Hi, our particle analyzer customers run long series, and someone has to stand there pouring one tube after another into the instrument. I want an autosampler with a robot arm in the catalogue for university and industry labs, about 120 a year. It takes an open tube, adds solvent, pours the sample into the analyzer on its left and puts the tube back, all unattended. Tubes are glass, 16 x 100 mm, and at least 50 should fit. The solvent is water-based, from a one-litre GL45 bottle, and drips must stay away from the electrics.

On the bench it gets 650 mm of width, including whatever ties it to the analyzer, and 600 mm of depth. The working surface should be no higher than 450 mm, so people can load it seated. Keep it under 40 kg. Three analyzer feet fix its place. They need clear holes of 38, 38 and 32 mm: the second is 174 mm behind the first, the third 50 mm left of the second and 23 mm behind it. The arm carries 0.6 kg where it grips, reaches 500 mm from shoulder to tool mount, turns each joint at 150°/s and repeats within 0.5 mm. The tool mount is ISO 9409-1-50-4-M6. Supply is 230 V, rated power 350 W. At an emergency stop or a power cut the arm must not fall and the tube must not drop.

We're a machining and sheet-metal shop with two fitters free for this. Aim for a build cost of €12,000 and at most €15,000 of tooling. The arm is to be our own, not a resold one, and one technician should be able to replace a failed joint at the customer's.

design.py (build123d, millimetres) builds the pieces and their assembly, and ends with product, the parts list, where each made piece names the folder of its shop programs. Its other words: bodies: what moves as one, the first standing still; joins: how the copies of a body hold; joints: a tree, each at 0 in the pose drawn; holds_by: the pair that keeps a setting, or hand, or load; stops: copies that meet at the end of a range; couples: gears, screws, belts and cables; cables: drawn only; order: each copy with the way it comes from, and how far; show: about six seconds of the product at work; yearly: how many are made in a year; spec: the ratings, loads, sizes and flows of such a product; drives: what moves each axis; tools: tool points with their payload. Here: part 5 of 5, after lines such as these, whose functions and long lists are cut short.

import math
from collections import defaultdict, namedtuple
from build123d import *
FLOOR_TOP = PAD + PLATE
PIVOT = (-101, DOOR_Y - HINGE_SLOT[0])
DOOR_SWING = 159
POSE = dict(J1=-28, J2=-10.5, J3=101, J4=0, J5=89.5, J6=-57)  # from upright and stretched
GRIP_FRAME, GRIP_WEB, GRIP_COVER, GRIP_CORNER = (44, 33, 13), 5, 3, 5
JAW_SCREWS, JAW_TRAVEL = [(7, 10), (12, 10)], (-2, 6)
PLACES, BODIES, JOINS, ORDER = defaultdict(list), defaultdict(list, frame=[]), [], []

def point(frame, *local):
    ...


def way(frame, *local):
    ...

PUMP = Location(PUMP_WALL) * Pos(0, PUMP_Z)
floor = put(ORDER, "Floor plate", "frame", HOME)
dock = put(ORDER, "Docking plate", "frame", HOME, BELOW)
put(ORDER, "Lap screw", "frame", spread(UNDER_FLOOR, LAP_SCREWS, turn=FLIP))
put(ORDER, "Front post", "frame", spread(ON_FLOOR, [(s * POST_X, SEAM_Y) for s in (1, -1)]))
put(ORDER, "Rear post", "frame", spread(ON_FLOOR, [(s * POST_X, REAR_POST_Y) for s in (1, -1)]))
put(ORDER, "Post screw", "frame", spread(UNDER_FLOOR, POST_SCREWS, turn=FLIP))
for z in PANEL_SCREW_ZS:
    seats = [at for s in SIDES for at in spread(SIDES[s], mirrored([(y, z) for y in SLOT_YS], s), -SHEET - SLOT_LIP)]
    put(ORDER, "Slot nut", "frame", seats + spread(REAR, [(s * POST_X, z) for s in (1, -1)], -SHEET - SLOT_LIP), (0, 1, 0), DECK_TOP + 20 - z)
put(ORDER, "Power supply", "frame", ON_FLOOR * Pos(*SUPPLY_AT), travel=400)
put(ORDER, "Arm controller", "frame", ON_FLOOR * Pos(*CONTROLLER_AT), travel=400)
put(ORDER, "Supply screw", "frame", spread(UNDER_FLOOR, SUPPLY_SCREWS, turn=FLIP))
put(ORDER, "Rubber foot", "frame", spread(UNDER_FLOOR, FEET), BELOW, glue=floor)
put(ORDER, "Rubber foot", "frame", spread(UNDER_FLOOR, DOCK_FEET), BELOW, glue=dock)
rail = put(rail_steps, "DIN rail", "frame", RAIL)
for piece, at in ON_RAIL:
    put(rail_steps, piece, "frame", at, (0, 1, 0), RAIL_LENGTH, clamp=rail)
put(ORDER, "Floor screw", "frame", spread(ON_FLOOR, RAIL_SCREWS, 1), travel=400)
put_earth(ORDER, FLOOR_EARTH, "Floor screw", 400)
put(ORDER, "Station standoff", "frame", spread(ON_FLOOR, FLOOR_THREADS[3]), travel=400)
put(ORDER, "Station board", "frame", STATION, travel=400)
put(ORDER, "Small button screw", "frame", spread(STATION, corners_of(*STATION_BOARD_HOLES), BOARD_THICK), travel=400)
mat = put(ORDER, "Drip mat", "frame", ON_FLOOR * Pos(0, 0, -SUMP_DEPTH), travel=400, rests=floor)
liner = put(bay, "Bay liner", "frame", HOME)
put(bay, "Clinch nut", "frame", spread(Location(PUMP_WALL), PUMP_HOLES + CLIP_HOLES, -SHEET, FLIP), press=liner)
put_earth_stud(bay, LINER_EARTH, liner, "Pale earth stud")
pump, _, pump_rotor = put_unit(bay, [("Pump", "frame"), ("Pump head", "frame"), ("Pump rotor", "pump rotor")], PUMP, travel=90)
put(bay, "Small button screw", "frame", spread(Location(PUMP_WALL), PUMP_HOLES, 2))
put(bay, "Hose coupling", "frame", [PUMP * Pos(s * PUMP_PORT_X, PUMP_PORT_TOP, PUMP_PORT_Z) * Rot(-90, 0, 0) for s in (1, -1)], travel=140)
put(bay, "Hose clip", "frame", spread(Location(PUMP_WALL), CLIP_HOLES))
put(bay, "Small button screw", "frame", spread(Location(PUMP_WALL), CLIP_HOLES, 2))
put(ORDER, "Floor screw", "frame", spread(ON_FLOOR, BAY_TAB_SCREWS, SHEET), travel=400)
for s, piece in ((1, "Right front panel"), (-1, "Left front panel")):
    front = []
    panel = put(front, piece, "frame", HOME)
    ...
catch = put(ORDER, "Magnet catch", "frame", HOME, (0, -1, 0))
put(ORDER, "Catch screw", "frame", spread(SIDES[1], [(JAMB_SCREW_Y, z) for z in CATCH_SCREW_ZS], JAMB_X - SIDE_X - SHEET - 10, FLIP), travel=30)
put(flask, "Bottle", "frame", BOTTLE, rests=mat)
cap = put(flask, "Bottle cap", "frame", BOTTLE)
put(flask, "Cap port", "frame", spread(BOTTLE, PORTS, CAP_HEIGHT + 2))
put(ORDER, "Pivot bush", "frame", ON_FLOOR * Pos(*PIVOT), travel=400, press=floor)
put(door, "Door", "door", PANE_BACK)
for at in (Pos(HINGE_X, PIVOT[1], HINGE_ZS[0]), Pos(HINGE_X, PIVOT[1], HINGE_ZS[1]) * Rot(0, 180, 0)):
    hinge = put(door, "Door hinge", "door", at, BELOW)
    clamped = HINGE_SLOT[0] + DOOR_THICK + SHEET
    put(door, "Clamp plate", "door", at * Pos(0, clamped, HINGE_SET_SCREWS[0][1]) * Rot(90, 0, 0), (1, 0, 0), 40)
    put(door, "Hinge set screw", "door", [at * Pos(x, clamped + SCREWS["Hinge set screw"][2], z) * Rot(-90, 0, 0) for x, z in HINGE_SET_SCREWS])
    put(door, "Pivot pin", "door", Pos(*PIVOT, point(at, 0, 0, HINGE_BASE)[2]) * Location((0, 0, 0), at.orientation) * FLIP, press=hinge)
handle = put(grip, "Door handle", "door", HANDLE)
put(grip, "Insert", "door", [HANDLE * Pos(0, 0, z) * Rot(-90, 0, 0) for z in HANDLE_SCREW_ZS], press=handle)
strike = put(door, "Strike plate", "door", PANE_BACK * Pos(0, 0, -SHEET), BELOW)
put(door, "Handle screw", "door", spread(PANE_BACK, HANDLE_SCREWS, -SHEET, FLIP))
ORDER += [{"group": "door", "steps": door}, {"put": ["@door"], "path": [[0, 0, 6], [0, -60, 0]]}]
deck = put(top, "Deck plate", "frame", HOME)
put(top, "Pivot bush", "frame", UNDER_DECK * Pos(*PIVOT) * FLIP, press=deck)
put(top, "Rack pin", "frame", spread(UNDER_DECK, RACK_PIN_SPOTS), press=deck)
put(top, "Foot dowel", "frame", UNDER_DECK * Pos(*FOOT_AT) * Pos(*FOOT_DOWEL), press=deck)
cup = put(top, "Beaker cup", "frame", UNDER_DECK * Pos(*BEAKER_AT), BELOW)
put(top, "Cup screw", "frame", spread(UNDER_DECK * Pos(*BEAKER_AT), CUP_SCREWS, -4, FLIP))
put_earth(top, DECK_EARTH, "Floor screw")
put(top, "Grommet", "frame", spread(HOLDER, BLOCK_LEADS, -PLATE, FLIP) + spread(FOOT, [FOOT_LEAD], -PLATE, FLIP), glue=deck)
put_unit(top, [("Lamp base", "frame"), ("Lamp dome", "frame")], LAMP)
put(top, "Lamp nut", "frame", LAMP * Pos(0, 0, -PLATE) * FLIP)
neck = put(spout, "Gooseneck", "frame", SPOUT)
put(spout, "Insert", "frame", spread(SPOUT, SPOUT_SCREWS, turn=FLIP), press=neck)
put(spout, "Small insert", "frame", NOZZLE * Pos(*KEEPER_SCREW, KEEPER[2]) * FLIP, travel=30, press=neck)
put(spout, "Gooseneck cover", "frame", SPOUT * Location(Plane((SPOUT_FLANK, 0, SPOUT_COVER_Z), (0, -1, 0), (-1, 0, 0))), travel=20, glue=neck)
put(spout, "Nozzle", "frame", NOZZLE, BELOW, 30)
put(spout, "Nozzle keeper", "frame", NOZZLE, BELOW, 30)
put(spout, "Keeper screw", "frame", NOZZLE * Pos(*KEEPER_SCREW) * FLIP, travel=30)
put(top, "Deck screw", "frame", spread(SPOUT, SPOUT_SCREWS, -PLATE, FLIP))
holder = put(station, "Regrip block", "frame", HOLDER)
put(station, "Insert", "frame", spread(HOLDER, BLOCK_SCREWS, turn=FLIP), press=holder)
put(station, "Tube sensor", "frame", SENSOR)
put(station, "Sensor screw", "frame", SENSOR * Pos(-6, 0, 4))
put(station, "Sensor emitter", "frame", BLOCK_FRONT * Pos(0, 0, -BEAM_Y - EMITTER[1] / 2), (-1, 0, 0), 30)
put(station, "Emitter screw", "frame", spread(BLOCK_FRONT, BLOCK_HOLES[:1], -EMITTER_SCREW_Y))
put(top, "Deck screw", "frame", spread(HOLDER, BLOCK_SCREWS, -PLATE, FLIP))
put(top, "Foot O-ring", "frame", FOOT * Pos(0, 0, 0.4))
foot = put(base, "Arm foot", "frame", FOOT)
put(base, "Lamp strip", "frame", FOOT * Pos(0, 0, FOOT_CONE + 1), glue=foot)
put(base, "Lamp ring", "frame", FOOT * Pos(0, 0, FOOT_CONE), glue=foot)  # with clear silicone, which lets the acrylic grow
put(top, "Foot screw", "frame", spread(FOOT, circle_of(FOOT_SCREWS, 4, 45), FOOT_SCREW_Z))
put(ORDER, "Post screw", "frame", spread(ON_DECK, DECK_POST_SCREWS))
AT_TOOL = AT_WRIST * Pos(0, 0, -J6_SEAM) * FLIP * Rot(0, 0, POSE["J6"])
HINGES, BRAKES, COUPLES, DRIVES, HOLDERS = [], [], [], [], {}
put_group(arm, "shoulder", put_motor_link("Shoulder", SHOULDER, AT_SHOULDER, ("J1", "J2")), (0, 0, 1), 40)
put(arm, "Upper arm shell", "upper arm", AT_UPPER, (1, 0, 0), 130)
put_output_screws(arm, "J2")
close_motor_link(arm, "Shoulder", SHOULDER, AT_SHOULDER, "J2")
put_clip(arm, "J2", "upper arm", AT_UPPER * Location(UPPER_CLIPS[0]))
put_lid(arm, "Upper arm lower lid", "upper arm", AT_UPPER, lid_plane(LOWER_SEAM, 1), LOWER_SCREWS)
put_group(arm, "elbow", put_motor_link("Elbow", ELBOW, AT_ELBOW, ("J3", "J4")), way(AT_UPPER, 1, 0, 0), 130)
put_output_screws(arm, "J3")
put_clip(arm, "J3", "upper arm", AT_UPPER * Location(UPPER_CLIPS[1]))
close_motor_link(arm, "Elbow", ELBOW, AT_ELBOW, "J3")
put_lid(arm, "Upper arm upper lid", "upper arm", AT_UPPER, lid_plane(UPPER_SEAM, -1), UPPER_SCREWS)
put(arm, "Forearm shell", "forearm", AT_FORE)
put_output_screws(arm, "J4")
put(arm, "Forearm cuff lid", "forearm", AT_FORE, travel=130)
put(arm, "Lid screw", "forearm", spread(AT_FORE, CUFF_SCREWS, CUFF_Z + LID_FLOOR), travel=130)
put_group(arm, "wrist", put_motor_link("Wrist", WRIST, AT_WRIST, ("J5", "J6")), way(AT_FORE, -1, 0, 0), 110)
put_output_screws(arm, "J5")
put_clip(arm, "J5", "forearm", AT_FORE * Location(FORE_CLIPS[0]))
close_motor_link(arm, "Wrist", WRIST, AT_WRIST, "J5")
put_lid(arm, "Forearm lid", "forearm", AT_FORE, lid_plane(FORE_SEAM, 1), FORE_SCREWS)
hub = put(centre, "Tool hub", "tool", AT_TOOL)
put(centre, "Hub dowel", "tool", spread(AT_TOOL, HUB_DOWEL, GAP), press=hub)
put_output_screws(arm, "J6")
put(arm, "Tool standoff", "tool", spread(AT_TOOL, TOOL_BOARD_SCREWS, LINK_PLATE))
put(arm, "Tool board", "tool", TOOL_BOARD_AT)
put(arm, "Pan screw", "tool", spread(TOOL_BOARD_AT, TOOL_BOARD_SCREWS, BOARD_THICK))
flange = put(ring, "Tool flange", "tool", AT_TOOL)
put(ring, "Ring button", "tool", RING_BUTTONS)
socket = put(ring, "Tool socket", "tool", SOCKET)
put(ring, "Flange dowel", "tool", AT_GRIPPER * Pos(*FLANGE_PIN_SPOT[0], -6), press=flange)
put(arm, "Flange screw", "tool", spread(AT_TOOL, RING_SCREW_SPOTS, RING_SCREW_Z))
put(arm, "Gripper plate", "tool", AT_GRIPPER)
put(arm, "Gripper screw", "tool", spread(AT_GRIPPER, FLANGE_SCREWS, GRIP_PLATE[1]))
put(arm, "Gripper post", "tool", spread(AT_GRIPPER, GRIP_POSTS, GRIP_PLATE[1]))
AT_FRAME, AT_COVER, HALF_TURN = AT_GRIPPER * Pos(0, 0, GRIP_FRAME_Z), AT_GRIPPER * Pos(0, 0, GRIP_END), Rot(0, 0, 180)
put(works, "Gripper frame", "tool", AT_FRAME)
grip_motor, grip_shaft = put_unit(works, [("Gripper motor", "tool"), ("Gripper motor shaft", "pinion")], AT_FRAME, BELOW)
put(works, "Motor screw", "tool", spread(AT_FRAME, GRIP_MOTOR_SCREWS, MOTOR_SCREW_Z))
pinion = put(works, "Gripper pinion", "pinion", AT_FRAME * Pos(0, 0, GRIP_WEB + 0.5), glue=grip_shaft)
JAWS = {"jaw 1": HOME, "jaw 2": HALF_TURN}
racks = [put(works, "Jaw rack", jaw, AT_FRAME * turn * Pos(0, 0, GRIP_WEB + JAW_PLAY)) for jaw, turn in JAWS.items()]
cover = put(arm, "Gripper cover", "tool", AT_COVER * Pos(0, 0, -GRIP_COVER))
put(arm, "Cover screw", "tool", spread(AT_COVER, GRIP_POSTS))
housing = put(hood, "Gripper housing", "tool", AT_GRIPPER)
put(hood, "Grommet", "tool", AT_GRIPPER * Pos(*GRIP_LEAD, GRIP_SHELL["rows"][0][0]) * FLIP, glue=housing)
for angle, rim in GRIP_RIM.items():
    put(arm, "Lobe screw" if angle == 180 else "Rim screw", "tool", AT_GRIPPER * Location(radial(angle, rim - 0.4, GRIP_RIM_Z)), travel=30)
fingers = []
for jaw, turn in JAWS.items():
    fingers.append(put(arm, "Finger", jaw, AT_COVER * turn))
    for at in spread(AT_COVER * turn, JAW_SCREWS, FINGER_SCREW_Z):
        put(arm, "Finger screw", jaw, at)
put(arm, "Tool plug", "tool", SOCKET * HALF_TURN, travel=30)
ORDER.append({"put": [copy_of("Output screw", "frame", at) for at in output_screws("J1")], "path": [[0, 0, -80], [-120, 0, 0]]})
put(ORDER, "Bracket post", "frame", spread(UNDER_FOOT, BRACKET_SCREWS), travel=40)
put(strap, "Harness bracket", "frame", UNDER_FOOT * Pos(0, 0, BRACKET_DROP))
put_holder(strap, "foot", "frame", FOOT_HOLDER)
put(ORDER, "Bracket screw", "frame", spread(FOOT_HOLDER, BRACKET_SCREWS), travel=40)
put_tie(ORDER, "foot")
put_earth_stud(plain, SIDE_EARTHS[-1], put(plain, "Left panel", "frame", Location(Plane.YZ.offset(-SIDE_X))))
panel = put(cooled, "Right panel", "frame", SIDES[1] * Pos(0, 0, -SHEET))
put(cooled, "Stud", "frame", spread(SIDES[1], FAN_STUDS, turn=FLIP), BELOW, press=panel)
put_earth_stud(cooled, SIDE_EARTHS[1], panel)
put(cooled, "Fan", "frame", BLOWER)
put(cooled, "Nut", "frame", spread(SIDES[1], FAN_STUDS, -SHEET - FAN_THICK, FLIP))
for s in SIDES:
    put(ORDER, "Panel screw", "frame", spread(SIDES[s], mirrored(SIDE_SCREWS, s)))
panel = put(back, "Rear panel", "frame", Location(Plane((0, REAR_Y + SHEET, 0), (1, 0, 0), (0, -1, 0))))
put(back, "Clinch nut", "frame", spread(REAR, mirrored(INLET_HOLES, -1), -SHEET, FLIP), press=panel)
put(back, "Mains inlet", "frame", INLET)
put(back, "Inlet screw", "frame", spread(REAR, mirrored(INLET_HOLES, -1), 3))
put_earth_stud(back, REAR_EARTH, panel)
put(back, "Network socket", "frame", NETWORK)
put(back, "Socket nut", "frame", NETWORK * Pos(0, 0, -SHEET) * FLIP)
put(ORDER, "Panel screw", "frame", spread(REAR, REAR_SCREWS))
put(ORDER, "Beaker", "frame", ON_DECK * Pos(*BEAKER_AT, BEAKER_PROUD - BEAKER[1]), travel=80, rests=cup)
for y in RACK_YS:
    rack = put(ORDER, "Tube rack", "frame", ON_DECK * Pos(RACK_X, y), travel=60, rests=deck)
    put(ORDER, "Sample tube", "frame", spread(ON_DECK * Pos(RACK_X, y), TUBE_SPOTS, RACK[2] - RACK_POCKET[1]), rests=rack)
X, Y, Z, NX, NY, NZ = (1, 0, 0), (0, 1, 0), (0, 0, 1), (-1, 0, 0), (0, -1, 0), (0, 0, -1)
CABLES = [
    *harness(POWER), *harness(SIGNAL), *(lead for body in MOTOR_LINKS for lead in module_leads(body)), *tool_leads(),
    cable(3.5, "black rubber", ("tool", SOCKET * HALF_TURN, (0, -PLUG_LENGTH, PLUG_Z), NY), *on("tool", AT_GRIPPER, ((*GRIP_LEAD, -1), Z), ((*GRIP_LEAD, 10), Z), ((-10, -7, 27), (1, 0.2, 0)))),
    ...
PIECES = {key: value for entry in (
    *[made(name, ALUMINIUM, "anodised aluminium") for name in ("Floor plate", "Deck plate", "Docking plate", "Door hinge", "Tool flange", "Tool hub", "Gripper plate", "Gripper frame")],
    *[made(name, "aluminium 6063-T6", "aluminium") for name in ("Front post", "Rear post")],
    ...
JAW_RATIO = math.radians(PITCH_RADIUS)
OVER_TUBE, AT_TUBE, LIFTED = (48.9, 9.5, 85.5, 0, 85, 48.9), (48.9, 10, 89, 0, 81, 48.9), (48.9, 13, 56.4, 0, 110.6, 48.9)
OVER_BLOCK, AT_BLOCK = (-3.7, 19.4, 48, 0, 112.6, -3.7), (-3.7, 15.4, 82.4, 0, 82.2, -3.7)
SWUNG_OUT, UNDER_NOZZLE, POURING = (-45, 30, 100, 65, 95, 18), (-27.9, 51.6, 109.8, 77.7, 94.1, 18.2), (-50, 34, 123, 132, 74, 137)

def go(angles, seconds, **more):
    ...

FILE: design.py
product = {
    "name": "Particle analyzer autosampler with six-axis robot arm",
    "yearly": 120,
    "pieces": PIECES,
    "bodies": BODIES,
    "joins": JOINS,
    "joints": [
        *HINGES,
        *BRAKES,
        {"name": "grip", "type": "hinge", "on": "tool", "moves": "pinion", "at": point(AT_FRAME, 0, 0, GRIP_WEB), "axis": way(AT_TOOL, *NZ), "range": [t / JAW_RATIO for t in JAW_TRAVEL]},
        *[{"name": jaw, "type": "slide", "on": "tool", "moves": jaw, "at": point(AT_FRAME * turn, 0, 10, 9), "axis": way(AT_TOOL * turn, *X), "range": list(JAW_TRAVEL)} for jaw, turn in JAWS.items()],
        {"name": "pump", "type": "hinge", "on": "frame", "moves": "pump rotor", "at": point(PUMP, 0, 0, 0), "axis": way(PUMP, *Z)},
        {"name": "door", "type": "hinge", "on": "frame", "moves": "door", "at": [*PIVOT, FLOOR_TOP], "axis": [0, 0, -1], "range": [0, DOOR_SWING], "holds_by": [strike, catch]},
    ],
    "stops": [{"joint": "door", "at": 0, "between": [strike, catch]}, {"joint": "door", "at": DOOR_SWING, "between": ["Door hinge-1", "Left front panel-1"]},
              *[{"joint": jaw, "at": end, "between": [finger, cover]} for jaw, finger in zip(JAWS, fingers) for end in JAW_TRAVEL]],
    "couples": [*COUPLES, *[{"follows": jaw, "drive": "grip", "ratio": JAW_RATIO, "between": [rack, pinion]} for jaw, rack in zip(JAWS, racks)]],
    "drives": [*DRIVES, {"joint": "grip", "by": [grip_motor, grip_shaft], "rated": 0.3, "peak": 0.45, "speed": 300},
               {"joint": "pump", "by": [pump, pump_rotor], "rated": 0.1, "peak": 0.3, "speed": 1200}],
    "tools": [{"on": fingers[0], "at": point(AT_COVER, 0, 0, 10.5), "payload_kg": 0.6}],
    "cables": CABLES,
    "order": ORDER,
    "show": [go(LIFTED, 0.9, grip=40), go(OVER_TUBE, 0.3), go(AT_TUBE, 0.15), {"move": {"grip": 21}, "seconds": 0.2}, go(OVER_TUBE, 0.15), go(LIFTED, 0.3),
             go(OVER_BLOCK, 0.45), go(AT_BLOCK, 0.35), go(OVER_BLOCK, 0.35, grip=40), go(SWUNG_OUT, 0.55, grip=8), go(UNDER_NOZZLE, 0.35),
             {"move": {"pump": 720}, "light": True, "seconds": 0.6, "steady": True}, go(SWUNG_OUT, 0.35), go(POURING, 1), go(POSE.values(), 1.6, grip=0)],
    "spec": {"grams": 35000, "volts": 230, "watts": 350},
}
